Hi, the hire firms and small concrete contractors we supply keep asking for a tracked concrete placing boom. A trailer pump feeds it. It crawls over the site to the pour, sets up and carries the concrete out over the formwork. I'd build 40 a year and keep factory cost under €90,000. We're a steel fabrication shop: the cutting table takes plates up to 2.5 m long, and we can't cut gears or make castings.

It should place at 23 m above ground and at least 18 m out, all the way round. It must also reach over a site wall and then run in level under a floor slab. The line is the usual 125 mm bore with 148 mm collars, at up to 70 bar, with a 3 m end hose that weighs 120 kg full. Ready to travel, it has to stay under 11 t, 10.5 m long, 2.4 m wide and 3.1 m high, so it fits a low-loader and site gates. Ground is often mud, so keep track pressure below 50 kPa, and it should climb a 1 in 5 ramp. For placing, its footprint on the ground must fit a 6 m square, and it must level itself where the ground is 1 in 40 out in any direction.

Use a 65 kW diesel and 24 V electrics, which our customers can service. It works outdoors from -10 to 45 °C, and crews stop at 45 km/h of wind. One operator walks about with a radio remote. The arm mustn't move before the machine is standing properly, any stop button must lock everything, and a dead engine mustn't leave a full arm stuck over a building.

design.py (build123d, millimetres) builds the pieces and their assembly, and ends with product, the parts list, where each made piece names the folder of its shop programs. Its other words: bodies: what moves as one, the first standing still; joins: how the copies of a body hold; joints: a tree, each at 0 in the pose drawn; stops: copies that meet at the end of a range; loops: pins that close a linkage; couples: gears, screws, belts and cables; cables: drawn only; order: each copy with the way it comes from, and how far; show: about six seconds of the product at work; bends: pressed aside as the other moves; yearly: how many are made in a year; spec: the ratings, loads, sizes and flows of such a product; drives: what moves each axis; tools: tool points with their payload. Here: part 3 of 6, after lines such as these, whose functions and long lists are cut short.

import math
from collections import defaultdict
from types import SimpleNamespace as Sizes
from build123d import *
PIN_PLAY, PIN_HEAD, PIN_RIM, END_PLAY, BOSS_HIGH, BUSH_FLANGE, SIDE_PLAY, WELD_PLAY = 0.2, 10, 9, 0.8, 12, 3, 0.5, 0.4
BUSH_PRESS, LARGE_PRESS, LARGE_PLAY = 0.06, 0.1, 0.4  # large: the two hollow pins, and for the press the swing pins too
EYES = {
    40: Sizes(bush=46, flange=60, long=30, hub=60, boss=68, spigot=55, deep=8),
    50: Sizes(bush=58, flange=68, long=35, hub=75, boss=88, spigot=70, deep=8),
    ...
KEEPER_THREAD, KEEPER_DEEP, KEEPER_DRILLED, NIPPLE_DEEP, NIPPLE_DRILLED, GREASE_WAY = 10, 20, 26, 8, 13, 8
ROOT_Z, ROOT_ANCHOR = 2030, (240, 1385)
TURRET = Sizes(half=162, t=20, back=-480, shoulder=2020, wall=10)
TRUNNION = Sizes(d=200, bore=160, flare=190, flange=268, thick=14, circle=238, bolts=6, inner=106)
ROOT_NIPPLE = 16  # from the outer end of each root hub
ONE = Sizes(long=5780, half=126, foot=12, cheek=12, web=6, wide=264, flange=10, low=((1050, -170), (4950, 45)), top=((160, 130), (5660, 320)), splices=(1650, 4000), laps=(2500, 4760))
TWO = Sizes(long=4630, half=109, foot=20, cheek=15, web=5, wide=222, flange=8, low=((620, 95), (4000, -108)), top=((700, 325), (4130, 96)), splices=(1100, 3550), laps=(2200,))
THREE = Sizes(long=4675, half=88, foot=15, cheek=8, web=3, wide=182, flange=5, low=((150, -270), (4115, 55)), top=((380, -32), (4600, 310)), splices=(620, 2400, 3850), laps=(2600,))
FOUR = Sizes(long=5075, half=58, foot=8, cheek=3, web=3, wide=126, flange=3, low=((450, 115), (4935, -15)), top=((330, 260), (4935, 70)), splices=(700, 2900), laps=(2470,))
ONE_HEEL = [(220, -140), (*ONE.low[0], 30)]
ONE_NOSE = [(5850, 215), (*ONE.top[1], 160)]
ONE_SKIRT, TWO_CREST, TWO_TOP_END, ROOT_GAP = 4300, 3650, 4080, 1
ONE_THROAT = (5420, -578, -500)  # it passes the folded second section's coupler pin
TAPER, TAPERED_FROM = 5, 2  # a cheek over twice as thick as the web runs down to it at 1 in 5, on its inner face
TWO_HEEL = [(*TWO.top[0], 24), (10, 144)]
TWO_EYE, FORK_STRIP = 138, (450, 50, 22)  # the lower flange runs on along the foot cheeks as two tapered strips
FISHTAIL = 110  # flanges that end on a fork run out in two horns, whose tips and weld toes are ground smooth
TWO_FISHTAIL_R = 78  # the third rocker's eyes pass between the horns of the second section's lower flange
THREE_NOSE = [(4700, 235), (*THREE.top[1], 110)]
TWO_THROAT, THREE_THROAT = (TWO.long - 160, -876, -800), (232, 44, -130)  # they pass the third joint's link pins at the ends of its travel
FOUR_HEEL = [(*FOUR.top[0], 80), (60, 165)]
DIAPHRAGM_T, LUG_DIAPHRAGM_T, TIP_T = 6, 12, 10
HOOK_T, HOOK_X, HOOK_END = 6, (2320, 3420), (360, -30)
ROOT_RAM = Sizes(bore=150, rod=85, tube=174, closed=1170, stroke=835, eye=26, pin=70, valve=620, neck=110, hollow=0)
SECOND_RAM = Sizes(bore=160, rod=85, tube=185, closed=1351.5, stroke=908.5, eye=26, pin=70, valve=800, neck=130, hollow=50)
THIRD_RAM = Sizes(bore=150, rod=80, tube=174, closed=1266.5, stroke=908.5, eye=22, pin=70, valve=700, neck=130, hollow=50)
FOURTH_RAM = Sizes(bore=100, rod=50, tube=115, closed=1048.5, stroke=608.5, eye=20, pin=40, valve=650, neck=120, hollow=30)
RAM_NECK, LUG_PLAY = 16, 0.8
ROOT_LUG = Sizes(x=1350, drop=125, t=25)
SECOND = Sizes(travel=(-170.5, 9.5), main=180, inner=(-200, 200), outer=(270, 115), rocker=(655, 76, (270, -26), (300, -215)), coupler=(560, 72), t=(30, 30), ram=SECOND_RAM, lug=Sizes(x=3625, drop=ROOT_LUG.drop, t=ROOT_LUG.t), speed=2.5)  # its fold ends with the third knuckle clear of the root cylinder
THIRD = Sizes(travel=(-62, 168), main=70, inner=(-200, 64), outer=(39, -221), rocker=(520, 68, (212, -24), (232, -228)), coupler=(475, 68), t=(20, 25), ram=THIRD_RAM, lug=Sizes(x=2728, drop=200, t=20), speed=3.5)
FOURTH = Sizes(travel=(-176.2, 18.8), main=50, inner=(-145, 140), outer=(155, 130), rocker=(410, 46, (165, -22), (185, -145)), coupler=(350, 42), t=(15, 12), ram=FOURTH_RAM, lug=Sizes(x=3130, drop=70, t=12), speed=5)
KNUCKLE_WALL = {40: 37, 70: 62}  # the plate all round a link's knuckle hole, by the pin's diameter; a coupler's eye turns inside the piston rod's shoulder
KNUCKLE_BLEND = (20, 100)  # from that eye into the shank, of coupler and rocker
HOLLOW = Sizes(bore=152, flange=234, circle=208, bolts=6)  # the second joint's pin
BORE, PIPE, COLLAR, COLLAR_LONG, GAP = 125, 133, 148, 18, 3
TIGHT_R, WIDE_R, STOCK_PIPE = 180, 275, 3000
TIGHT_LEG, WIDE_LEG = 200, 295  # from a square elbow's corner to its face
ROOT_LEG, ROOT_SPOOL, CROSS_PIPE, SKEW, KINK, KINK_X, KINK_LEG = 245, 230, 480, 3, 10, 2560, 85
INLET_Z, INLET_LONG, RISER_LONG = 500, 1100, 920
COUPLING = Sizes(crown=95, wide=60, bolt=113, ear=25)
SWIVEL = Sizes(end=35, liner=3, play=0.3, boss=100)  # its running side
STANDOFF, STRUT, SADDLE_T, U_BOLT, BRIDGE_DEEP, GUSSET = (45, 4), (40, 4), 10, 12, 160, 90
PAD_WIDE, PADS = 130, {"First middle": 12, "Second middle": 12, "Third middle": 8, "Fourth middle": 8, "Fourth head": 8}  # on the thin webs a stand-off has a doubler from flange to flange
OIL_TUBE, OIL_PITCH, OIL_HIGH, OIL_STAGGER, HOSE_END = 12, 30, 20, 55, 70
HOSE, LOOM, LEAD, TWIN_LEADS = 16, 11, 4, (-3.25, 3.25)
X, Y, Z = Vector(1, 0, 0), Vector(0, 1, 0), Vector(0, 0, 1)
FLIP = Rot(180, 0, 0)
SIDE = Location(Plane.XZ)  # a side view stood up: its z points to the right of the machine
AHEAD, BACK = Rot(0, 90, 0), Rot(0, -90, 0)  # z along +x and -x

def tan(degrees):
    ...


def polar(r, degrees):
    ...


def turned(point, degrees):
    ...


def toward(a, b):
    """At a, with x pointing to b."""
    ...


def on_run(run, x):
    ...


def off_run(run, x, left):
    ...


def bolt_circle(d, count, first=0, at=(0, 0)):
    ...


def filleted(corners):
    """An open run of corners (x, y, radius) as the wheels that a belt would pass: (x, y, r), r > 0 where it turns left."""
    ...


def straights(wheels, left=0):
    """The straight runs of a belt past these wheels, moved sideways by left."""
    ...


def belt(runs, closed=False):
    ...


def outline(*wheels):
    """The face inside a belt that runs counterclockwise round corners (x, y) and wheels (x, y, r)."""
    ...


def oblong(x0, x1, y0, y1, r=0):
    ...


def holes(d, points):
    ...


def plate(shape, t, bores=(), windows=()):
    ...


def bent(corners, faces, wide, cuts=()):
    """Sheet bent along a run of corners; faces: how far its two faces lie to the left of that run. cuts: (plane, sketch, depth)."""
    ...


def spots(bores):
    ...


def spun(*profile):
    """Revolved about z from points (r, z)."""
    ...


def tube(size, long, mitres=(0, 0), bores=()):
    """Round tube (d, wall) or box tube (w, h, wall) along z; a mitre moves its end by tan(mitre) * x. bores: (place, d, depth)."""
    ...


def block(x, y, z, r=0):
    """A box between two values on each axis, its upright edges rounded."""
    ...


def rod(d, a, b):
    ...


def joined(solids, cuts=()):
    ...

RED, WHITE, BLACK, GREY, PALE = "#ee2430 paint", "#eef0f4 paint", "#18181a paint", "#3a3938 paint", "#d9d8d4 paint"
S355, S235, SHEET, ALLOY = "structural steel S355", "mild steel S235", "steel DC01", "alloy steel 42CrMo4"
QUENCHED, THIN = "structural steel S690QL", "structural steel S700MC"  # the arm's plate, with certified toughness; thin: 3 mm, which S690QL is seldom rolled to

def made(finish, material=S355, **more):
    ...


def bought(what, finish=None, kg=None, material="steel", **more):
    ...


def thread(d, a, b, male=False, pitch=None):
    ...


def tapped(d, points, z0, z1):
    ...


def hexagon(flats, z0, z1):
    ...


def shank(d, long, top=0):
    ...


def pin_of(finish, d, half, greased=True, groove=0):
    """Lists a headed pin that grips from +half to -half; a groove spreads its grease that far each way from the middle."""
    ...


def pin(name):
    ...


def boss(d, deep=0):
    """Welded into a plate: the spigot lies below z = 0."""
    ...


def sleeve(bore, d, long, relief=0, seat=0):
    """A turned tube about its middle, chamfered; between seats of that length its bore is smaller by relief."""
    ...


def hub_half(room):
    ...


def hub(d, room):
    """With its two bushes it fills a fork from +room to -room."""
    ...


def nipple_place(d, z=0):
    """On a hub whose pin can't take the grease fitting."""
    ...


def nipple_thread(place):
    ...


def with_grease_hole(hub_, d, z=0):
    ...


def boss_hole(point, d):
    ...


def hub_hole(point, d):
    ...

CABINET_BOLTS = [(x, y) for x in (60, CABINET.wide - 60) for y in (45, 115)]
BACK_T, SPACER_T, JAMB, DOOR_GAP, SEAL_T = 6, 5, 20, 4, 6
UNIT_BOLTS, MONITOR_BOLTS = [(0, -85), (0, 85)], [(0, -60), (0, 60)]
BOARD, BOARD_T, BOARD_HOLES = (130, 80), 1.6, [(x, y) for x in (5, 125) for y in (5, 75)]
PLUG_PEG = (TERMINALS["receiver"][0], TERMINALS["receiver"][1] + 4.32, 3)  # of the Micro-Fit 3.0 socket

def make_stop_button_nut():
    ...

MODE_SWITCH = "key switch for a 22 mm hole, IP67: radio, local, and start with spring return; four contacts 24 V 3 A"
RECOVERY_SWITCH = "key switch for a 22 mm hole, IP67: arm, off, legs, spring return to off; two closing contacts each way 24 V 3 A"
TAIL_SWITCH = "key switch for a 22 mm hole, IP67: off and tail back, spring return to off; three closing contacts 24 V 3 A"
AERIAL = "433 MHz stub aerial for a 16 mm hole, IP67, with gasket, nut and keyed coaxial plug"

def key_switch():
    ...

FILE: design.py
@bought(MODE_SWITCH, "black plastic", 0.07, "PA6", threads=[thread(22, (0, 0, -13), (0, 0, -0.5), True, 1.5)])
def make_mode_key_switch():
    return key_switch()


@bought(MODE_SWITCH, "grey plastic", 0.004, "PA6", threads=[thread(22, (0, 0, -8), (0, 0, -2), pitch=1.5)])
def make_mode_switch_nut():
    return make_stop_button_nut()


@bought(RECOVERY_SWITCH, "yellow plastic", 0.07, "PA6", threads=[thread(22, (0, 0, -13), (0, 0, -0.5), True, 1.5)])
def make_recovery_key_switch():
    return key_switch()


@bought(RECOVERY_SWITCH, "grey plastic", 0.004, "PA6", threads=[thread(22, (0, 0, -8), (0, 0, -2), pitch=1.5)])
def make_recovery_switch_nut():
    return make_stop_button_nut()


@bought(TAIL_SWITCH, "grey plastic", 0.07, "PA6", threads=[thread(22, (0, 0, -13), (0, 0, -0.5), True, 1.5)])
def make_tail_key_switch():
    return key_switch()


@bought(TAIL_SWITCH, "grey plastic", 0.004, "PA6", threads=[thread(22, (0, 0, -8), (0, 0, -2), pitch=1.5)])
def make_tail_switch_nut():
    return make_stop_button_nut()


@bought(AERIAL, "black plastic", 0.08, "PA6", threads=[thread(16, (0, 0, -12), (0, 0, -0.5), True, 1)])
def make_radio_aerial():
    return spun((0, -22), (5, -22), (5, -12), (8, -12), (8, 0), (18, 0), (18, 8), (12, 16), (10, 72), (6, 78), (0, 78))


@bought(AERIAL, "zinc steel", 0.005, threads=[thread(16, (0, 0, -2), (0, 0, -7), pitch=1)])
def make_aerial_nut():
    return joined([hexagon(22, -7, -2)], [rod(16, (0, 0, -8), (0, 0, 0))])


def gland_body(ways):
    return joined([spun((0, -10), (10, -10), (10, 5), (12, 6), (12, 22), (9, 27), (0, 27)), hexagon(24, 0, 5)], [rod(d + 0.4, (x, 0, -10), (x, 0, 27)) for x, d in ways])  # before its insert is squeezed


@bought("cable gland M20 x 1.5 for 8 to 13 mm, IP68, with lock nut", "black plastic", 0.012, "PA6", threads=[thread(20, (0, 0, 0), (0, 0, -10), True, 1.5)])
def make_cable_gland():
    return gland_body([(0, LOOM)])


@bought("cable gland M20 x 1.5 with an insert for two 5 mm leads, IP68", "black plastic", 0.012, "PA6", threads=[thread(20, (0, 0, 0), (0, 0, -10), True, 1.5)])
def make_twin_gland():
    return gland_body([(x, 5) for x in TWIN_LEADS])


@bought("cable gland M20 x 1.5 for 8 to 13 mm, IP68, with lock nut", "black plastic", 0.003, "PA6", threads=[thread(20, (0, 0, -2), (0, 0, -8), pitch=1.5)])
def make_gland_nut():
    return joined([hexagon(26, -8, -2)], [rod(20, (0, 0, -8), (0, 0, 0))])


def control_unit(wide):
    return joined([block((-wide / 2, wide / 2), (-70, 70), (0, 50), 10), plate(oblong(-30, 30, -97, 97, 8), 6, holes(7, UNIT_BOLTS)), *[block((x - 18, x + 18), (-88, -65), (15, 40), 3) for x in (-45, 45)]])


@bought("mobile valve controller 24 V 12 W, 24 proportional and 4 switched outputs of 2 A, inputs for engine senders and keys, CAN, keyed plugs", "aluminium", 1.1, "aluminium")
def make_valve_controller():
    return control_unit(200)


@bought("radio remote receiver 24 V 5 W, safety CAN, two stop contacts, keyed plugs, socket for an outside aerial", "yellow plastic", 0.8, "PA6")
def make_radio_receiver():
    return control_unit(150)


@bought("two-channel safety relay 24 V 2 W, PL e, with cross-fault detection, monitored reset and two outputs of 3 A, keyed plugs, on a screw foot", "yellow plastic", 0.2, "PA6")
def make_safety_relay():
    return joined([block((-11.25, 11.25), (-50, 50), (0, 114), 2), plate(oblong(-11.25, 11.25, -69, 69, 4), 6, holes(7, MONITOR_BOLTS))])


@bought("brass board pillar M3, 10 high, with stud", "brass", 0.002, "brass", threads=[thread(3, (0, 0, 0), (0, 0, -6), True), thread(3, (0, 0, 10), (0, 0, 4))])
def make_board_standoff():
    return joined([hexagon(5.5, 0, 10), shank(3, 6)], [rod(3, (0, 0, 4), (0, 0, 10))])


@made("green", "FR4")
def make_stop_relay_board():
    return plate(oblong(0, BOARD[0], 0, BOARD[1]), BOARD_T, [*holes(3.2, BOARD_HOLES), PLUG_PEG])


@made(PALE, S235)
def make_cabinet_spacer():
    return plate(oblong(-20, 20, 25, 135, 4), SPACER_T, [(0, y, 10) for y in sorted({y for _, y in CABINET_BOLTS})])


# ---------------------------------------------------------------- arm sections


def room(s, foot=False):
    """Half the width inside the fork at a section's head or foot."""
    return s.half - (s.foot if foot else s.cheek)


def lug_place(s, lug):
    """Under the section at the lug's pin, x along the lower flange."""
    return toward(on_run(s.low, lug.x), s.low[1]) * Pos(0, -lug.drop)


def head_holes(s, joint):
    return [boss_hole((s.long, 0), joint.main), boss_hole((s.long + joint.inner[0], joint.inner[1]), joint.ram.pin)]


def foot_holes(joint):
    return [hub_hole((0, 0), joint.main), boss_hole(joint.outer, joint.ram.pin)]


ONE.side = [(0, 0, 150), *filleted([*ONE_HEEL, on_run(ONE.low, ONE_SKIRT)]), off_run(ONE.low, ONE_SKIRT, -ONE.flange), ONE_THROAT, (ONE.long, 0, 145), *filleted([*ONE_NOSE, ONE.top[0]])]
TWO.side = [(0, 0, TWO_EYE), *TWO.low, TWO_THROAT, (TWO.long, 0, 80), (TWO.long + THIRD.inner[0], THIRD.inner[1], 88), off_run(TWO.top, TWO_CREST, TWO.flange), *filleted([on_run(TWO.top, TWO_CREST), *TWO_HEEL])]
THREE.side = [(0, 0, 72), (*THIRD.outer, 72), *THREE.low, (4190, -5, 30), (THREE.long, 0, 65), *filleted([*THREE_NOSE, THREE.top[0]]), THREE_THROAT]
FOUR.side = [(0, 0, 56), *FOUR.low, *filleted([FOUR.top[1], *FOUR_HEEL])]
ONE.bores = [hub_hole((0, 0), TRUNNION.d), *head_holes(ONE, SECOND)]
TWO.bores = foot_holes(SECOND) + head_holes(TWO, THIRD)
THREE.bores = foot_holes(THIRD) + head_holes(THREE, FOURTH)
FOUR.bores = foot_holes(FOURTH)
ONE.diaphragms, TWO.diaphragms, THREE.diaphragms, FOUR.diaphragms = (1100, 1292, 1670, 3287, 3672, 4820), (730, 2388, 2772, 3870), (510, 2940, 3155, 3985), (580,)  # at the box's ends, and behind both ends of each lug


def wall(s):
    """The plates of one side, from the foot cheek over the webs to the head cheek: from, to, thickness. Each fits the cutting table."""
    x = (-500, *s.splices, s.long + 500)
    return list(zip(x, x[1:], (s.foot, *[s.web] * (len(s.splices) - 1), s.cheek)))


def side_plate(s, k, right=False):
    """Plate k of the left side, its inner face up; a right cheek is its mirror image."""
    x0, x1, t = wall(s)[k]
    with BuildPart() as part:
        with BuildSketch():
            add(outline(*s.side))
            add(oblong(x0, x1, -500, 500), mode=Mode.INTERSECT)
            add(spots(s.bores), mode=Mode.SUBTRACT)
        extrude(amount=t)
        if t > TAPERED_FROM * s.web:
            splice, inward = (x0, 1) if k else (x1, -1)
            with BuildSketch(Plane.XZ):
                add(outline(*[(splice, s.web), (splice + inward * TAPER * (t - s.web), t), (splice, t)][::inward]))
            extrude(amount=500, both=True, mode=Mode.SUBTRACT)
        if right:
            mirror(about=Plane.XY.offset(t / 2), mode=Mode.REPLACE)
    return part.part


def flange(s, run, x0, x1, forked=True, between=0, r=0):
    """A straight length of flange, from its butt end to its fishtail. between: from where it lies between the head cheeks. r: of the fishtail's root."""
    long, half = math.dist(on_run(run, x0), on_run(run, x1)), s.wide / 2
    horn, r = s.half - max(s.foot, s.cheek) - 3, r or s.half / 2
    shoulder = math.dist(on_run(run, x0), on_run(run, between)) - ROOT_GAP
    edge = [(0, half), (shoulder, half), (shoulder, room(s)), (long, room(s))] if between else [(0, half), (long, half)]
    tail = forked * [(long, -horn), (long - FISHTAIL + r, 0, -r), (long, horn)]
    return plate(outline(*[(x, -y) for x, y in edge], *tail, *reversed(edge)), s.flange)


def bent_flange(s, corners):
    return bent(corners, (0, -s.flange), s.wide)


def halves(x0, x1):
    return [(x0, (x0 + x1) / 2), ((x0 + x1) / 2, x1)]


ONE.tops, ONE.lows = halves(ONE.top[0][0], ONE.laps[1]), [(ONE.laps[0], ONE.low[1][0])]
TWO.tops, TWO.lows = [(TWO.laps[0], TWO_TOP_END)], halves(TWO.low[0][0], TWO.low[1][0])
THREE.tops, THREE.lows = [(THREE.top[0][0], THREE.laps[0])], halves(THREE.low[0][0], THREE.low[1][0])

FOUR.tops, FOUR.lows = [(FOUR.laps[0], FOUR.top[1][0])], halves(FOUR.low[0][0], FOUR.low[1][0])


def diaphragm(s, k, t=DIAPHRAGM_T):
    """Welded to the lower flange and both sides while the box is still open on top."""
    x = s.diaphragms[k]
    half, faces = s.half - wall(s)[sum(x > splice for splice in s.splices)][2], (x, x + t)
    return plate(oblong(-half, half, max(on_run(s.low, at)[1] for at in faces), min(on_run(s.top, at)[1] for at in faces), 12), t)


LUG_JIG = [(20, 130), (-130, 130)]  # the tallest lug is screwed down by these for boring


def lug(s, sizes, d, jig=()):
    top, reach = sizes.drop - s.flange, 5 * d
    return plate(outline((0, 0, d), (d, top), (-reach, top), (-reach, top - 12)), sizes.t, [(0, 0, d), *holes(9, jig)])


def jig_holes(long, r, hollow=None, back=(0, 0)):
    return [(long * k / 3, back[1] / 2) for k in (1, 2)]  # a link is screwed down by these for boring


def link(joint, outer, long, r, hollow=None, back=(0, 0)):
    """The outer pair is the rocker. From its hub to the knuckle along x; a crescent's hollow passes the joint's hub."""
    d, below, above = joint.ram.pin, [], []
    if hollow:
        below, above = [(back[0], back[1] + 2.5 * r, 2.5 * r)], [(hollow[0], hollow[1] + 3 * r, -3 * r)]
    hole = d if outer else EYES[d].bush
    eye = hole / 2 + KNUCKLE_WALL[d]
    with BuildSketch() as shape:
        add(outline((0, 0, r), *below, (long, 0, r), *above))
        with Locations((long, 0)):
            Circle(eye)
        fillet(shape.vertices().filter_by_position(Axis.X, long - eye, long), KNUCKLE_BLEND[outer])
    bores = [hub_hole((0, 0), d), (long, 0, hole), *holes(9, jig_holes(long, r, hollow, back))]
    return plate(shape.sketch, joint.t[outer], bores)


def knuckle_half(joint):
    return joint.ram.eye + 2 * SIDE_PLAY + sum(joint.t)


def coupler_middle(joint):
    return joint.ram.eye + SIDE_PLAY + joint.t[0] / 2


def knuckle_bush(joint):
    """The knuckle pin is locked to the rocker, and each coupler plate turns on it in one of these."""
    return sleeve(joint.ram.pin, EYES[joint.ram.pin].bush + BUSH_PRESS, joint.t[0])


def knuckle_bush_of(joint):
    return bought(f"hardened steel bush {joint.ram.pin} x {EYES[joint.ram.pin].bush} x {joint.t[0]}, 58 HRC, grease grooves, 250 MPa", "blackened steel")


def lug_half(ram, sizes):
    return ram.eye + LUG_PLAY + sizes.t


@made(WHITE, QUENCHED)
def make_first_foot_cheek():
    return side_plate(ONE, 0)


@made(WHITE, QUENCHED)
def make_first_web():
    return side_plate(ONE, 1)


@made(WHITE, QUENCHED)
def make_first_head_cheek():
    return side_plate(ONE, 2)


@made(WHITE, QUENCHED)
def make_second_foot_cheek():
    return side_plate(TWO, 0)


@made(WHITE, QUENCHED)
def make_second_right_foot_cheek():
    return side_plate(TWO, 0, right=True)


@made(WHITE, QUENCHED)
def make_second_web():
    return side_plate(TWO, 1)


@made(WHITE, QUENCHED)
def make_second_head_cheek():
    return side_plate(TWO, 2)


@made(WHITE, QUENCHED)
def make_second_right_head_cheek():
    return side_plate(TWO, 2, right=True)


@made(WHITE, QUENCHED)
def make_third_foot_cheek():
    return side_plate(THREE, 0)


@made(WHITE, QUENCHED)
def make_third_right_foot_cheek():
    return side_plate(THREE, 0, right=True)


@made(WHITE, THIN)
def make_third_web():
    return side_plate(THREE, 1)


@made(WHITE, THIN)
def make_third_outer_web():
    return side_plate(THREE, 2)


@made(WHITE, QUENCHED)
def make_third_head_cheek():
    return side_plate(THREE, 3)


@made(WHITE, QUENCHED)
def make_third_right_head_cheek():
    return side_plate(THREE, 3, right=True)


@made(WHITE, QUENCHED)
def make_fourth_foot_cheek():
    return side_plate(FOUR, 0)


@made(WHITE, QUENCHED)
def make_fourth_right_foot_cheek():
    return side_plate(FOUR, 0, right=True)


@made(WHITE, THIN)
def make_fourth_web():
    return side_plate(FOUR, 1)


@made(WHITE, THIN)
def make_fourth_head_cheek():
    return side_plate(FOUR, 2)


@made(WHITE, QUENCHED)
def make_first_top_flange():
    return flange(ONE, ONE.top, *ONE.tops[0], False)


@made(WHITE, QUENCHED)
def make_first_bottom_flange():
    return flange(ONE, ONE.low, *ONE.lows[0], between=ONE_SKIRT)


@made(WHITE, QUENCHED)
def make_second_top_flange():
    return flange(TWO, TWO.top, *TWO.tops[0], between=TWO_CREST)


@made(WHITE, QUENCHED)
def make_second_bottom_flange():
    return flange(TWO, TWO.low, *TWO.lows[0], False)


@made(WHITE, QUENCHED)
def make_second_fork_flange():
    return flange(TWO, TWO.low, *TWO.lows[0], r=TWO_FISHTAIL_R)


@made(WHITE, QUENCHED)
def make_third_top_flange():
    return flange(THREE, THREE.top, *THREE.tops[0])


@made(WHITE, QUENCHED)
def make_third_bottom_flange():
    return flange(THREE, THREE.low, *THREE.lows[0], False)


@made(WHITE, QUENCHED)
def make_third_fork_flange():
    return flange(THREE, THREE.low, *THREE.lows[0])


@made(WHITE, THIN)
def make_fourth_top_flange():
    return flange(FOUR, FOUR.top, *FOUR.tops[0], False)


@made(WHITE, THIN)
def make_fourth_bottom_flange():
    return flange(FOUR, FOUR.low, *FOUR.lows[0], False)


@made(WHITE, THIN)
def make_fourth_fork_flange():
    return flange(FOUR, FOUR.low, *FOUR.lows[0])


@made(WHITE, QUENCHED)
def make_first_heel_flange():
    return bent_flange(ONE, [*ONE_HEEL, on_run(ONE.low, ONE.laps[0])])


@made(WHITE, QUENCHED)
def make_first_nose_flange():
    return bent_flange(ONE, [*ONE_NOSE, on_run(ONE.top, ONE.laps[1])])


@made(WHITE, QUENCHED)
def make_second_heel_flange():
    return bent_flange(TWO, [on_run(TWO.top, TWO.laps[0]), *TWO_HEEL])


@made(WHITE, QUENCHED)
def make_third_nose_flange():
    return bent_flange(THREE, [*THREE_NOSE, on_run(THREE.top, THREE.laps[0])])


@made(WHITE, THIN)
def make_fourth_heel_flange():
    return bent_flange(FOUR, [on_run(FOUR.top, FOUR.laps[0]), *FOUR_HEEL])


@made(WHITE)
def make_first_diaphragm_a():
    return diaphragm(ONE, 0)


@made(WHITE, QUENCHED)
def make_first_diaphragm_b():
    return diaphragm(ONE, 1, LUG_DIAPHRAGM_T)


@made(WHITE, QUENCHED)
def make_first_diaphragm_c():
    return diaphragm(ONE, 2, LUG_DIAPHRAGM_T)


@made(WHITE, QUENCHED)
def make_first_diaphragm_d():
    return diaphragm(ONE, 3, LUG_DIAPHRAGM_T)


@made(WHITE, QUENCHED)
def make_first_diaphragm_e():
    return diaphragm(ONE, 4, LUG_DIAPHRAGM_T)


@made(WHITE)
def make_first_diaphragm_f():
    return diaphragm(ONE, 5)


@made(WHITE)
def make_second_diaphragm_a():
    return diaphragm(TWO, 0)


@made(WHITE, QUENCHED)
def make_second_diaphragm_b():
    return diaphragm(TWO, 1, LUG_DIAPHRAGM_T)


@made(WHITE, QUENCHED)
def make_second_diaphragm_c():
    return diaphragm(TWO, 2, LUG_DIAPHRAGM_T)


@made(WHITE)
def make_second_diaphragm_d():
    return diaphragm(TWO, 3)


@made(WHITE)
def make_third_diaphragm_a():
    return diaphragm(THREE, 0)


@made(WHITE)
def make_third_diaphragm_b():
    return diaphragm(THREE, 1)


@made(WHITE)
def make_third_diaphragm_c():
    return diaphragm(THREE, 2)


@made(WHITE)
def make_third_diaphragm_d():
    return diaphragm(THREE, 3)


@made(WHITE)
def make_fourth_diaphragm_a():
    return diaphragm(FOUR, 0)


@made(WHITE, QUENCHED)
def make_fork_strip():
    long, wide, narrow = FORK_STRIP
    return plate(outline((0, 0), (long, 0), (long, narrow), (0.6 * long, narrow), (0.2 * long, wide), (0, wide)), TWO.flange)


@made(WHITE, QUENCHED)
def make_first_lug():
    return lug(ONE, ROOT_LUG, ROOT_RAM.pin)


@made(WHITE, QUENCHED)
def make_second_lug():
    return lug(TWO, THIRD.lug, THIRD_RAM.pin, LUG_JIG)


@made(WHITE, QUENCHED)
def make_third_lug():
    return lug(THREE, FOURTH.lug, FOURTH_RAM.pin)


@made(WHITE, QUENCHED)
def make_second_rocker():
    return link(SECOND, True, *SECOND.rocker)


@made(WHITE, QUENCHED)
def make_second_coupler():
    return link(SECOND, False, *SECOND.coupler)


@made(WHITE, QUENCHED)
def make_third_rocker():
    return link(THIRD, True, *THIRD.rocker)


@made(WHITE, QUENCHED)
def make_third_coupler():
    return link(THIRD, False, *THIRD.coupler)


@made(WHITE, QUENCHED)
def make_fourth_rocker():
    return link(FOURTH, True, *FOURTH.rocker)


@made(WHITE, QUENCHED)
def make_fourth_coupler():
    return link(FOURTH, False, *FOURTH.coupler)


@knuckle_bush_of(SECOND)
def make_second_knuckle_bush():
    return knuckle_bush(SECOND)


@knuckle_bush_of(THIRD)
def make_third_knuckle_bush():
    return knuckle_bush(THIRD)


@knuckle_bush_of(FOURTH)
def make_fourth_knuckle_bush():
    return knuckle_bush(FOURTH)


ROOT_HUB = (TRUNNION.inner, hub_half(TURRET.half))
ROOT_JIG = bolt_circle(232, 4, 45)  # it is screwed down by these for boring
ROOT_GREASE = (ROOT_HUB[1] - ROOT_HUB[0]) / 2 - ROOT_NIPPLE


@made(WHITE, threads=nipple_thread(nipple_place(TRUNNION.d, ROOT_GREASE)))
def make_root_hub():
    e = EYES[TRUNNION.d]
    with BuildPart() as part:
        add(with_grease_hole(sleeve(e.bush, e.hub, ROOT_HUB[1] - ROOT_HUB[0]), TRUNNION.d, ROOT_GREASE))
        with Locations(*ROOT_JIG):
            Hole(4.5)
    return part.part


SECOND.rooms, THIRD.rooms, FOURTH.rooms = (room(ONE), room(TWO, True)), (room(TWO), room(THREE, True)), (room(THREE), room(FOUR, True))


@made(WHITE, threads=nipple_thread(nipple_place(SECOND.main)))
def make_second_main_hub():
    return with_grease_hole(hub(SECOND.main, SECOND.rooms[0]), SECOND.main)


@made(WHITE, QUENCHED)
def make_second_rocker_hub():
    return hub(SECOND.ram.pin, SECOND.rooms[0])


@made(WHITE)
def make_second_coupler_hub():
    return hub(SECOND.ram.pin, SECOND.rooms[1])


@made(WHITE)
def make_third_main_hub():
    return hub(THIRD.main, THIRD.rooms[0])


@made(WHITE, QUENCHED)
def make_third_rocker_hub():
    return hub(THIRD.ram.pin, THIRD.rooms[0])


@made(WHITE)
def make_third_coupler_hub():
    return hub(THIRD.ram.pin, THIRD.rooms[1])


@made(WHITE)
def make_fourth_main_hub():
    return hub(FOURTH.main, FOURTH.rooms[0])


@made(WHITE, QUENCHED)
def make_fourth_rocker_hub():
    return hub(FOURTH.ram.pin, FOURTH.rooms[0])


@made(WHITE)
def make_fourth_coupler_hub():
    return hub(FOURTH.ram.pin, FOURTH.rooms[1])


@pin_of(WHITE, SECOND_RAM.pin, lug_half(ROOT_RAM, ROOT_LUG))
def make_first_lug_pin():
    return pin("First lug pin")


@pin_of(WHITE, THIRD_RAM.pin, lug_half(THIRD_RAM, THIRD.lug))
def make_second_lug_pin():
    return pin("Second lug pin")


@pin_of(WHITE, FOURTH_RAM.pin, lug_half(FOURTH_RAM, FOURTH.lug))
def make_third_lug_pin():
    return pin("Third lug pin")


@pin_of(WHITE, SECOND_RAM.pin, ONE.half + BOSS_HIGH)
def make_second_rocker_pin():
    return pin("Second rocker pin")


@pin_of(WHITE, SECOND_RAM.pin, TWO.half + BOSS_HIGH)
def make_second_coupler_pin():
    return pin("Second coupler pin")


@pin_of(WHITE, SECOND_RAM.pin, knuckle_half(SECOND), groove=coupler_middle(SECOND))
def make_second_knuckle_pin():
    return pin("Second knuckle pin")


@pin_of(WHITE, THIRD.main, TWO.half + BOSS_HIGH)
def make_third_main_pin():
    return pin("Third main pin")


@pin_of(WHITE, THIRD_RAM.pin, TWO.half + BOSS_HIGH)
def make_third_rocker_pin():
    return pin("Third rocker pin")


@pin_of(WHITE, THIRD_RAM.pin, THREE.half + BOSS_HIGH)
def make_third_coupler_pin():
    return pin("Third coupler pin")


@pin_of(WHITE, THIRD_RAM.pin, knuckle_half(THIRD), groove=coupler_middle(THIRD))
def make_third_knuckle_pin():
    return pin("Third knuckle pin")


@pin_of(WHITE, FOURTH.main, THREE.half + BOSS_HIGH)
def make_fourth_main_pin():
    return pin("Fourth main pin")


@pin_of(WHITE, FOURTH_RAM.pin, THREE.half + BOSS_HIGH)
def make_fourth_rocker_pin():
    return pin("Fourth rocker pin")


@pin_of(WHITE, FOURTH_RAM.pin, FOUR.half + BOSS_HIGH)
def make_fourth_coupler_pin():
    return pin("Fourth coupler pin")


@pin_of(WHITE, FOURTH_RAM.pin, knuckle_half(FOURTH), groove=coupler_middle(FOURTH))
def make_fourth_knuckle_pin():
    return pin("Fourth knuckle pin")


@made(WHITE, ALLOY)
def make_hollow_pin():
    """The concrete line crosses the arm through it."""
    r, bore, rim, end = (SECOND.main - LARGE_PLAY) / 2, HOLLOW.bore / 2, HOLLOW.flange / 2, -2 * (ONE.half + BOSS_HIGH)
    body = spun((bore, end + 1), (bore + 1, end), (r - 1, end), (r, end + 2), (r, 0), (rim, 0), (rim, PIN_HEAD - 1), (rim - 1, PIN_HEAD), (bore + 1, PIN_HEAD), (bore, PIN_HEAD - 1))
    return joined([body], [rod(13.5, (x, y, 0), (x, y, PIN_HEAD)) for x, y in HOLLOW_BOLTS])


HOLLOW_BOLTS = bolt_circle(HOLLOW.circle, HOLLOW.bolts)


@made(WHITE, threads=tapped(12, HOLLOW_BOLTS, BOSS_HIGH, -EYES[180].deep))
def make_boss_180():
    return joined([boss(180)], [rod(12, (x, y, -BOSS_HIGH), (x, y, BOSS_HIGH)) for x, y in HOLLOW_BOLTS])


@made(WHITE)
def make_tip_plate():
    """Its ear carries the last saddle."""
    half, low, top = FOUR.wide / 2 - 2, FOUR.low[1][1] - 4, FOUR.top[1][1] + 4
    return plate(outline((-half, low, 6), (-TIP_START.Z, 0, 30), (half, top, 6), (-half, top, 6)), TIP_T)


@made(WHITE, S235)
def make_hose_hook():
    """Holds the end hose along the last section for travel."""
    return bent([(0, 0), (150, 0, 16), (170, 75, 70), (290, 75, 70), (310, HOOK_END[1], 16), HOOK_END], (-HOOK_T / 2, HOOK_T / 2), 50)


@bought("weld-on cam buckle for a 35 mm strap", WHITE, 0.2)
def make_hook_buckle():
    """It takes the strap that comes with the end hose."""
    cheeks = [Pos(0, y) * SIDE * plate(outline((-14, 0), (14, 0), (8, 42, 13)), 3) for y in (-18, 21)]
    return joined([block((-14, 14), (-21, 21), (0, 4)), *cheeks, rod(16, (8, -20, 42), (8, 20, 42)), block((8, 55), (-15, 15), (44, 48), 4)])


# ---------------------------------------------------------------- concrete line; each piece starts at z = 0 and bends toward +x


def leg_of(radius, angle):
    """From an elbow's corner to its faces."""
    return radius * tan(angle / 2) + TIGHT_LEG - TIGHT_R


KINK_R = round((KINK_LEG - TIGHT_LEG + TIGHT_R) / tan(KINK / 2), -1)
ELBOWS = {"Tight elbow": (TIGHT_R, 90, 0), "Root elbow": (TIGHT_R, 90, ROOT_LEG - TIGHT_LEG), "Tight skew elbow": (TIGHT_R, 90 + KINK, 0), "Wide elbow": (WIDE_R, 90, 0),
          "Wide closed elbow": (WIDE_R, 90 + SKEW, 0), "Wide open elbow": (WIDE_R, 90 - SKEW, 0), "Kink bend": (KINK_R, KINK, 0)}  # radius, angle, longer outlet
PIPES = {
    "Inlet pipe": INLET_LONG,
    "Riser pipe": RISER_LONG,
    "Turret pipe": ROOT_Z - INLET_Z - 2 * TIGHT_LEG - RISER_LONG - 3 * GAP,
    "Root pipe": ROOT_SPOOL,
    "Stock pipe": STOCK_PIPE,
    "First pipe": ONE.long / math.cos(math.radians(SKEW)) - leg_of(WIDE_R, 90 + SKEW) - leg_of(WIDE_R, 90 - SKEW) - STOCK_PIPE - 3 * GAP,
    "Cross pipe": CROSS_PIPE,
    "Second pipe": KINK_X - WIDE_LEG - leg_of(KINK_R, KINK) - 2 * GAP,
    "Skew pipe": (TWO.long - KINK_X) / math.cos(math.radians(KINK)) - leg_of(KINK_R, KINK) - leg_of(TIGHT_R, 90 + KINK) - 2 * GAP,
    "Third pipe": THREE.long - 2 * TIGHT_LEG - STOCK_PIPE - 3 * GAP,
    "Fourth pipe": FOUR.long - 2 * TIGHT_LEG - STOCK_PIPE - 3 * GAP,
}


def round_elbow(radius, angle):
    return Pos(radius, 0, TIGHT_LEG - TIGHT_R) * Rot(0, angle, 0) * Pos(-radius, 0, 0)


def outlet(name):
    if name in PIPES:
        return Pos(0, 0, PIPES[name])
    radius, angle, longer = ELBOWS[name]
    return round_elbow(radius, angle) * Pos(0, 0, TIGHT_LEG - TIGHT_R + longer)


def pipe_end(long):
    return spun((BORE / 2, 0), (COLLAR / 2, 0), (COLLAR / 2, COLLAR_LONG), (PIPE / 2, COLLAR_LONG), (PIPE / 2, long), (BORE / 2, long))


def pipe(name):
    half = pipe_end(PIPES[name] / 2)
    return joined([half, outlet(name) * Rot(180, 0, 0) * half])


def elbow(name):
    radius, angle, longer = ELBOWS[name]
    end = TIGHT_LEG - TIGHT_R
    with BuildPart() as part:
        with BuildSketch(Plane.XY.offset(end)):
            Circle(PIPE / 2)
            Circle(BORE / 2, mode=Mode.SUBTRACT)
        revolve(axis=Axis((radius, 0, end), Y), revolution_arc=angle)
        add([pipe_end(end), outlet(name) * FLIP * pipe_end(end + longer)])
    return part.part


def pipe_of(name):
    return bought(f"concrete delivery pipe DN125, 133 x 4, hardened bore, 148 mm collars, {PIPES[name]:.0f} long, 85 bar", RED)


def elbow_of(name):
    radius, angle, longer = ELBOWS[name]
    return bought(f"concrete elbow DN125, R{radius:.0f} x {angle} degrees{', long outlet' * bool(longer)}, cast manganese steel, 148 mm collars", RED)


@pipe_of("Inlet pipe")
def make_inlet_pipe():
    return pipe("Inlet pipe")


@pipe_of("Riser pipe")
def make_riser_pipe():
    return pipe("Riser pipe")


@pipe_of("Turret pipe")
def make_turret_pipe():
    return pipe("Turret pipe")


@pipe_of("Root pipe")
def make_root_pipe():
    return pipe("Root pipe")


@pipe_of("Stock pipe")
def make_stock_pipe():
    return pipe("Stock pipe")


@pipe_of("First pipe")
def make_first_pipe():
    return pipe("First pipe")


@pipe_of("Cross pipe")
def make_cross_pipe():
    return pipe("Cross pipe")


@pipe_of("Second pipe")
def make_second_pipe():
    return pipe("Second pipe")


@pipe_of("Skew pipe")
def make_skew_pipe():
    return pipe("Skew pipe")


@pipe_of("Third pipe")
def make_third_pipe():
    return pipe("Third pipe")


@pipe_of("Fourth pipe")
def make_fourth_pipe():
    return pipe("Fourth pipe")


@elbow_of("Tight elbow")
def make_tight_elbow():
    return elbow("Tight elbow")


@elbow_of("Root elbow")
def make_root_elbow():
    return elbow("Root elbow")


@elbow_of("Tight skew elbow")
def make_tight_skew_elbow():
    return elbow("Tight skew elbow")


@elbow_of("Wide elbow")
def make_wide_elbow():
    return elbow("Wide elbow")


@elbow_of("Wide closed elbow")
def make_wide_closed_elbow():
    return elbow("Wide closed elbow")


@elbow_of("Wide open elbow")
def make_wide_open_elbow():
    return elbow("Wide open elbow")


@elbow_of("Kink bend")
def make_kink_bend():
    return elbow("Kink bend")


GASKET_D, GASKET_HALF, GASKET_SQUEEZE, SLIT = 166, 11, 1, 1


EAR_THREAD, COLLAR_BACK = [thread(12, (SLIT, -COUPLING.bolt, 0), (COUPLING.ear, -COUPLING.bolt, 0))], GAP / 2 + COLLAR_LONG + 0.1
GRIP = [(PIPE / 2 + 1, COUPLING.wide / 2), (PIPE / 2 + 1, COLLAR_BACK), (COLLAR / 2 + 0.05, COLLAR_BACK), (COLLAR / 2 + 0.05, GASKET_HALF + 1), (GASKET_D / 2, GASKET_HALF + 1)]


def coupling_half(upper):
    """It grips the collar below z = 0; upper is the outline of its inside above."""
    c, top = COUPLING, upper[0][1]
    ring = spun((0, -c.wide / 2), (82, -c.wide / 2), (c.crown, -14), (c.crown, top - 16), (82, top), (0, top))
    ears = block((-c.ear, c.ear), (-c.bolt - 15, c.bolt + 15), (-16, 16), 5)
    cavity = spun((0, top), *upper, *[(r, -z) for r, z in reversed(GRIP)], (0, -c.wide / 2))
    return joined([ring, ears], [cavity, block((-200, SLIT), (-200, 200), (-50, 50)), rod(13.5, (0, c.bolt, 0), (c.ear, c.bolt, 0)), rod(12, (0, -c.bolt, 0), (c.ear, -c.bolt, 0))])


@bought("half of a two-bolt concrete pipe coupling DN125 for 148 mm collars, forged, 130 bar", RED, 2.2, threads=EAR_THREAD)
def make_coupling_half():
    return coupling_half(GRIP)


SWIVEL_HALF = "half of a two-bolt swivel coupling DN125, 130 bar: clamps one 148 mm collar, the other turns in its greased bronze liner"
SWIVEL_NIPPLE, LINER_R = Pos(SWIVEL.boss, 0, GASKET_HALF + 5) * AHEAD, COLLAR / 2 + SWIVEL.play + SWIVEL.liner


@bought(SWIVEL_HALF, RED, 2.4, threads=EAR_THREAD + nipple_thread(SWIVEL_NIPPLE))
def make_swivel_half():
    back = COLLAR_BACK + SWIVEL.liner
    with BuildPart() as part:
        add(coupling_half([(PIPE / 2 + 2, SWIVEL.end), (PIPE / 2 + 2, back), (LINER_R, back), (LINER_R, GASKET_HALF + 1), GRIP[-1]]))
        with Locations(SWIVEL_NIPPLE):
            Cylinder(10, 12, align=(Align.CENTER, Align.CENTER, Align.MAX))
            Hole(5, NIPPLE_DEEP)
            Hole(2, SWIVEL.boss / 2)
    return part.part


@bought(SWIVEL_HALF, "bronze", 0.1, "phosphor bronze")
def make_swivel_liner():
    """Its flange takes the collar's thrust."""
    r, back = LINER_R - SWIVEL.liner, COLLAR_BACK + SWIVEL.liner
    with BuildPart() as part:
        add(spun((r, GASKET_HALF + 1), (LINER_R, GASKET_HALF + 1), (LINER_R, back), (PIPE / 2 + 1, back), (PIPE / 2 + 1, COLLAR_BACK), (r, COLLAR_BACK)))
        split(bisect_by=Plane.YZ.offset(SLIT))
        with Locations(SWIVEL_NIPPLE):
            Hole(2, SWIVEL.boss / 2)
    return part.part


@bought("coupling gasket DN125 with centre lip", "black rubber", 0.12, "rubber NBR")
def make_coupling_gasket():
    half = [(GASKET_D / 2 + GASKET_SQUEEZE, GASKET_HALF), (COLLAR / 2, GASKET_HALF), (COLLAR / 2, GAP / 2), (BORE / 2 + 2, GAP / 2)]
    return spun(*half, *[(r, -z) for r, z in reversed(half)])


U_HALF, U_LONG = (PIPE + U_BOLT) / 2, PIPE / 2 + SADDLE_T + 20


@bought("U-bolt M12 for 133 mm pipe, DIN 3570", RED, 0.37, threads=[thread(12, (U_LONG, y, 0), (U_LONG - 40, y, 0), True) for y in (-U_HALF, U_HALF)])
def make_u_bolt():
    """Round the pipe's axis, its legs toward +x."""
    with BuildPart() as part:
        with BuildLine():
            add(belt(straights([(U_LONG, U_HALF), (0, 0, U_HALF), (U_LONG, -U_HALF)])))
        with BuildSketch(Plane((U_LONG, U_HALF, 0), z_dir=X)):
            Circle(U_BOLT / 2)
        sweep()
    return part.part


@made(RED, S235)
def make_pipe_saddle():
    return plate(oblong(-24, 24, -U_HALF - 20, U_HALF + 20, 8), SADDLE_T, [(0, y, 13.5) for y in (-U_HALF, U_HALF)])


SADDLE_BACK = PIPE / 2 + SADDLE_T
BRIDGES = {"First bridge": (110, 0), "Second bridge": (185, KINK / 2)}  # from its middle to each saddle, and their lean


def bridge(name):
    """Spans a coupling from one saddle to the next; y points from the pipe to the stand-off."""
    reach, lean = BRIDGES[name]
    right = [tuple(turned((reach + s, SADDLE_BACK), lean))[:2] for s in (-18, 18)]
    right = [(reach - 45, BRIDGE_DEEP - 22), *right, (reach - 10, BRIDGE_DEEP - 5), (35, BRIDGE_DEEP + 10)]
    return plate(outline(*right, *[(-x, y) for x, y in reversed(right)]), 12)


@made(RED, S235)
def make_first_bridge():
    return bridge("First bridge")


@made(RED, S235)
def make_second_bridge():
    return bridge("Second bridge")


def line_places(start, names):
    """Where each piece of a run begins, and last where the next run does; a name in a list of its own is rolled over."""
    places = []
    for name in names:
        if isinstance(name, list):
            start, name = start * Rot(0, 0, 180), name[0]
        places.append((name, start))
        start = start * outlet(name) * Pos(0, 0, GAP)
    return places, start.position.Z


ONE.line, across = line_places(Pos(0, 0, ROOT_LEG + GAP), ["Root pipe", "Wide closed elbow", "First pipe", "Stock pipe", "Wide open elbow", "Cross pipe"])
TWO.line, across = line_places(Pos(0, 0, across) * FLIP, ["Wide elbow", "Second pipe", "Kink bend", "Skew pipe", ["Tight skew elbow"]])
THREE.line, across = line_places(Pos(0, 0, across) * FLIP, ["Tight elbow", "Third pipe", "Stock pipe", "Tight elbow"])
FOUR.line, across = line_places(Pos(0, 0, across), ["Tight elbow", "Fourth pipe", "Stock pipe", ["Tight elbow"], "Wide elbow"])


def support(s, k, along, foot=0, lean=0, back=SADDLE_BACK, shift=0, pad=0):
    """A stand-off from the web, at height foot, to piece k of the section's line. seat: on the pipe's axis, x toward the saddle."""
    seat = s.line[k][1] * Pos(0, 0, along) * Rot(0, lean, 0)
    side = math.copysign(1, seat.position.Z)
    seat = seat * Rot(0, 0, 180 * (seat.x_axis.direction.Z * side > 0) + side * math.degrees(math.atan2(foot, abs(seat.position.Z) - s.half)))
    start, way = (seat * Pos(back, math.copysign(shift, seat.y_axis.direction.Y), 0)).position, seat.x_axis.direction
    slant = Vector(way.X, way.Y)
    mitre = math.degrees(math.asin(slant.length))
    across_ = slant - way * slant.dot(way) if mitre > 0.01 else X
    long = (side * (s.half + pad) - start.Z) / way.Z
    return Sizes(section=s, seat=seat, place=Location(Plane(start, x_dir=across_, z_dir=way)), long=long, mitres=(0, mitre), foot=start + way * long)


SUPPORTS = {
    "First root": support(ONE, 2, 160),
    "First middle": support(ONE, 3, -GAP / 2, back=BRIDGE_DEEP + 10, pad=PADS["First middle"]),
    "First head": support(ONE, 3, STOCK_PIPE - 150),
    "Second middle": support(TWO, 2, leg_of(KINK_R, KINK), 0, KINK / 2, BRIDGE_DEEP + 10, pad=PADS["Second middle"]),
    "Second head": support(TWO, 3, 1500, -30),
    "Third root": support(THREE, 1, 150, -120),
    "Third middle": support(THREE, 2, 110, -40, pad=PADS["Third middle"]),
    "Third head": support(THREE, 2, STOCK_PIPE - 295, 60, shift=22),
    "Fourth middle": support(FOUR, 2, 110, 120, pad=PADS["Fourth middle"]),
    "Fourth head": support(FOUR, 2, STOCK_PIPE - 270, 40, pad=PADS["Fourth head"]),
}


def elbow_saddle(s, k, angle):
    """Inside an elbow, at that angle round it: its seat, its lift (a flat saddle bears with its edges), and the middle of its back."""
    radius = ELBOWS[s.line[k][0]][0]
    seat, inner = s.line[k][1] * round_elbow(radius, angle), radius - PIPE / 2
    lift = inner - math.sqrt(inner**2 - 24**2)
    return seat, lift, (seat * Pos(SADDLE_BACK + lift, 0, 0)).position


def strut(s, k, angle, stand):
    """From a stand-off along the section to a saddle inside an elbow."""
    seat, lift, start = elbow_saddle(s, k, angle)
    normal, post = seat.x_axis.direction, SUPPORTS[stand].place
    way, slope = X * math.copysign(1, normal.X), post.z_axis.direction.X / post.z_axis.direction.Z
    reach = abs(post.position.X + slope * (start.Z - post.position.Z) - start.X) - STANDOFF[0] / 2 * math.hypot(1, slope)
    mitres = (-math.degrees(math.atan(normal.Z / abs(normal.X))), math.degrees(math.atan(slope * way.X)))
    high = post.position.Y + (start.Z - post.position.Z) * post.z_axis.direction.Y / post.z_axis.direction.Z
    return Sizes(seat=seat, lift=lift, place=Location(Plane(start + Y * high, x_dir=Z, z_dir=way)), long=reach, mitres=mitres)


STRUTS = {"First root": strut(ONE, 1, 25, "First root"), "First head": strut(ONE, 4, 62, "First head"), "Third head": strut(THREE, 3, 54, "Third head")}
TIP_ANGLE = 60
TIP_SEAT, TIP_LIFT, TIP_START = elbow_saddle(FOUR, 3, TIP_ANGLE)
STRUTS["Fourth head"] = Sizes(seat=TIP_SEAT, lift=TIP_LIFT, place=Location(Plane(TIP_START, x_dir=Z, z_dir=-X)), long=TIP_START.X - FOUR.low[1][0] - TIP_T, mitres=(TIP_ANGLE - 90, 0))  # from the tip plate


def post(s, size=STANDOFF):
    return tube(size, s.long, s.mitres)


def doubler(name):
    s, x = SUPPORTS[name].section, SUPPORTS[name].foot.X
    ends = (x - PAD_WIDE / 2, x + PAD_WIDE / 2)
    return plate(outline(*[on_run(s.low, at) for at in ends], *[on_run(s.top, at) for at in reversed(ends)]), PADS[name])


@made(WHITE, QUENCHED)
def make_first_middle_doubler():
    return doubler("First middle")


@made(WHITE, QUENCHED)
def make_second_middle_doubler():
    return doubler("Second middle")


@made(WHITE, QUENCHED)
def make_third_middle_doubler():
    return doubler("Third middle")


@made(WHITE, QUENCHED)
def make_fourth_middle_doubler():
    return doubler("Fourth middle")


@made(WHITE, QUENCHED)
def make_fourth_head_doubler():
    return doubler("Fourth head")


@made(RED)
def make_first_root_standoff():
    return post(SUPPORTS["First root"])


@made(RED)
def make_first_middle_standoff():
    return post(SUPPORTS["First middle"])


@made(RED)
def make_first_head_standoff():
    return post(SUPPORTS["First head"])


@made(RED)
def make_second_middle_standoff():
    return post(SUPPORTS["Second middle"])


@made(RED)
def make_second_head_standoff():
    return post(SUPPORTS["Second head"])


@made(RED)
def make_third_root_standoff():
    return post(SUPPORTS["Third root"])


@made(RED)
def make_third_middle_standoff():
    return post(SUPPORTS["Third middle"])


@made(RED)
def make_third_head_standoff():
    return post(SUPPORTS["Third head"])


@made(RED)
def make_fourth_middle_standoff():
    return post(SUPPORTS["Fourth middle"])


@made(RED)
def make_fourth_head_standoff():
    return post(SUPPORTS["Fourth head"])


@made(RED, S235)
def make_first_root_strut():
    return post(STRUTS["First root"], STRUT)


@made(RED, S235)
def make_first_head_strut():
    return post(STRUTS["First head"], STRUT)


@made(RED, S235)
def make_third_head_strut():
    return post(STRUTS["Third head"], STRUT)


@made(RED, S235)
def make_fourth_head_strut():
    return post(STRUTS["Fourth head"], STRUT)


def gusset(angle):
    far = polar(GUSSET, angle)
    return plate(outline((0, 0), (GUSSET, 0), *filleted([(GUSSET, 8), (22, 22, 70), (far.X + 8, far.Y)]), (far.X, far.Y)), 6)


@made(RED, S235)
def make_acute_gusset():
    return gusset(90 - SKEW)


@made(RED, S235)
def make_obtuse_gusset():
    return gusset(90 + SKEW)


@made(RED, S235)
def make_square_gusset():
    return gusset(90)


# ---------------------------------------------------------------- oil tubes, on the right web

OIL_RUNS = {  # section, the flange that they follow, how far from it, count, from, to, clamps
    "First upper": (ONE, ONE.top, -60, 4, 440, 5240, (620, 1720, 2870, 4250, 5170)),
    "First lower": (ONE, ONE.low, 34, 2, 1080, 4150, (1200, 2150, 2880, 4060)),
    "Second upper": (TWO, TWO.top, -42, 2, 850, 4180, (980, 1420, 2320, 3250, 4100)),
    "Second lower": (TWO, TWO.low, 42, 2, 850, 3050, (980, 1900, 2930)),
    "Third lower": (THREE, THREE.low, 75, 2, 420, 3480, (540, 1350, 2300, 3380)),
}


def oil_tube(name):
    return tube((OIL_TUBE, 2), OIL_RUNS[name][5] - OIL_RUNS[name][4])


def tube_rows(count):
    return [OIL_PITCH * (k - (count - 1) / 2) for k in range(count)]


def tube_clamp(count, upper):
    half = OIL_PITCH * count / 2 - 2
    shell = block((-15, 15), (-half, half), (OIL_HIGH, OIL_HIGH + 14) if upper else (0, OIL_HIGH), 3)
    return joined([shell] + upper * [hexagon(10, OIL_HIGH + 12, OIL_HIGH + 18)], [rod(OIL_TUBE, (-20, y, OIL_HIGH), (20, y, OIL_HIGH)) for y in tube_rows(count)])


@made(WHITE, S235)
def make_first_upper_oil_tube():
    return oil_tube("First upper")


@made(WHITE, S235)
def make_first_lower_oil_tube():
    return oil_tube("First lower")


@made(WHITE, S235)
def make_second_upper_oil_tube():
    return oil_tube("Second upper")


@made(WHITE, S235)
def make_second_lower_oil_tube():
    return oil_tube("Second lower")


@made(WHITE, S235)
def make_third_lower_oil_tube():
    return oil_tube("Third lower")


@bought("steel tube clamp DIN 3015 for 2 tubes of 12 mm, with weld plate, cover and bolt", WHITE)
def make_twin_clamp_base():
    return tube_clamp(2, False)


@bought("steel tube clamp DIN 3015 for 2 tubes of 12 mm, with weld plate, cover and bolt", WHITE)
def make_twin_clamp_cap():
    return tube_clamp(2, True)

@bought("steel tube clamp DIN 3015 for 4 tubes of 12 mm, with weld plate, cover and bolt", WHITE)
def make_quad_clamp_base():
    return tube_clamp(4, False)


@bought("steel tube clamp DIN 3015 for 4 tubes of 12 mm, with weld plate, cover and bolt", WHITE)
def make_quad_clamp_cap():
    return tube_clamp(4, True)


@bought("cutting ring union 12S to ISO 8434-1, with the hose's swivel nut and crimped ferrule, 24 across flats", "zinc steel", 0.17)
def make_hose_end():
    """About the tube's end."""
    return joined([hexagon(24, -14, 3), rod(18, (0, 0, 0), (0, 0, 40)), hexagon(22, 7, 15), hexagon(24, 19, 36), rod(22, (0, 0, 39), (0, 0, HOSE_END))], [rod(OIL_TUBE, (0, 0, -14), (0, 0, 0)), rod(8, (0, 0, 0), (0, 0, HOSE_END))])


# ---------------------------------------------------------------- where each copy stands, and the order of assembly

PLACES, BODIES = defaultdict(list), defaultdict(list, base=[])
ORDER, JOINS, JOINTS, LOOPS, COUPLES, STOPS, DRIVES, CABLES = [], [], [], [], [], [], [], []
PANEL_SCREW = "Panel screw with thread lock"


def rounded(v):
    return [round(c, 5) + 0.0 for c in v]
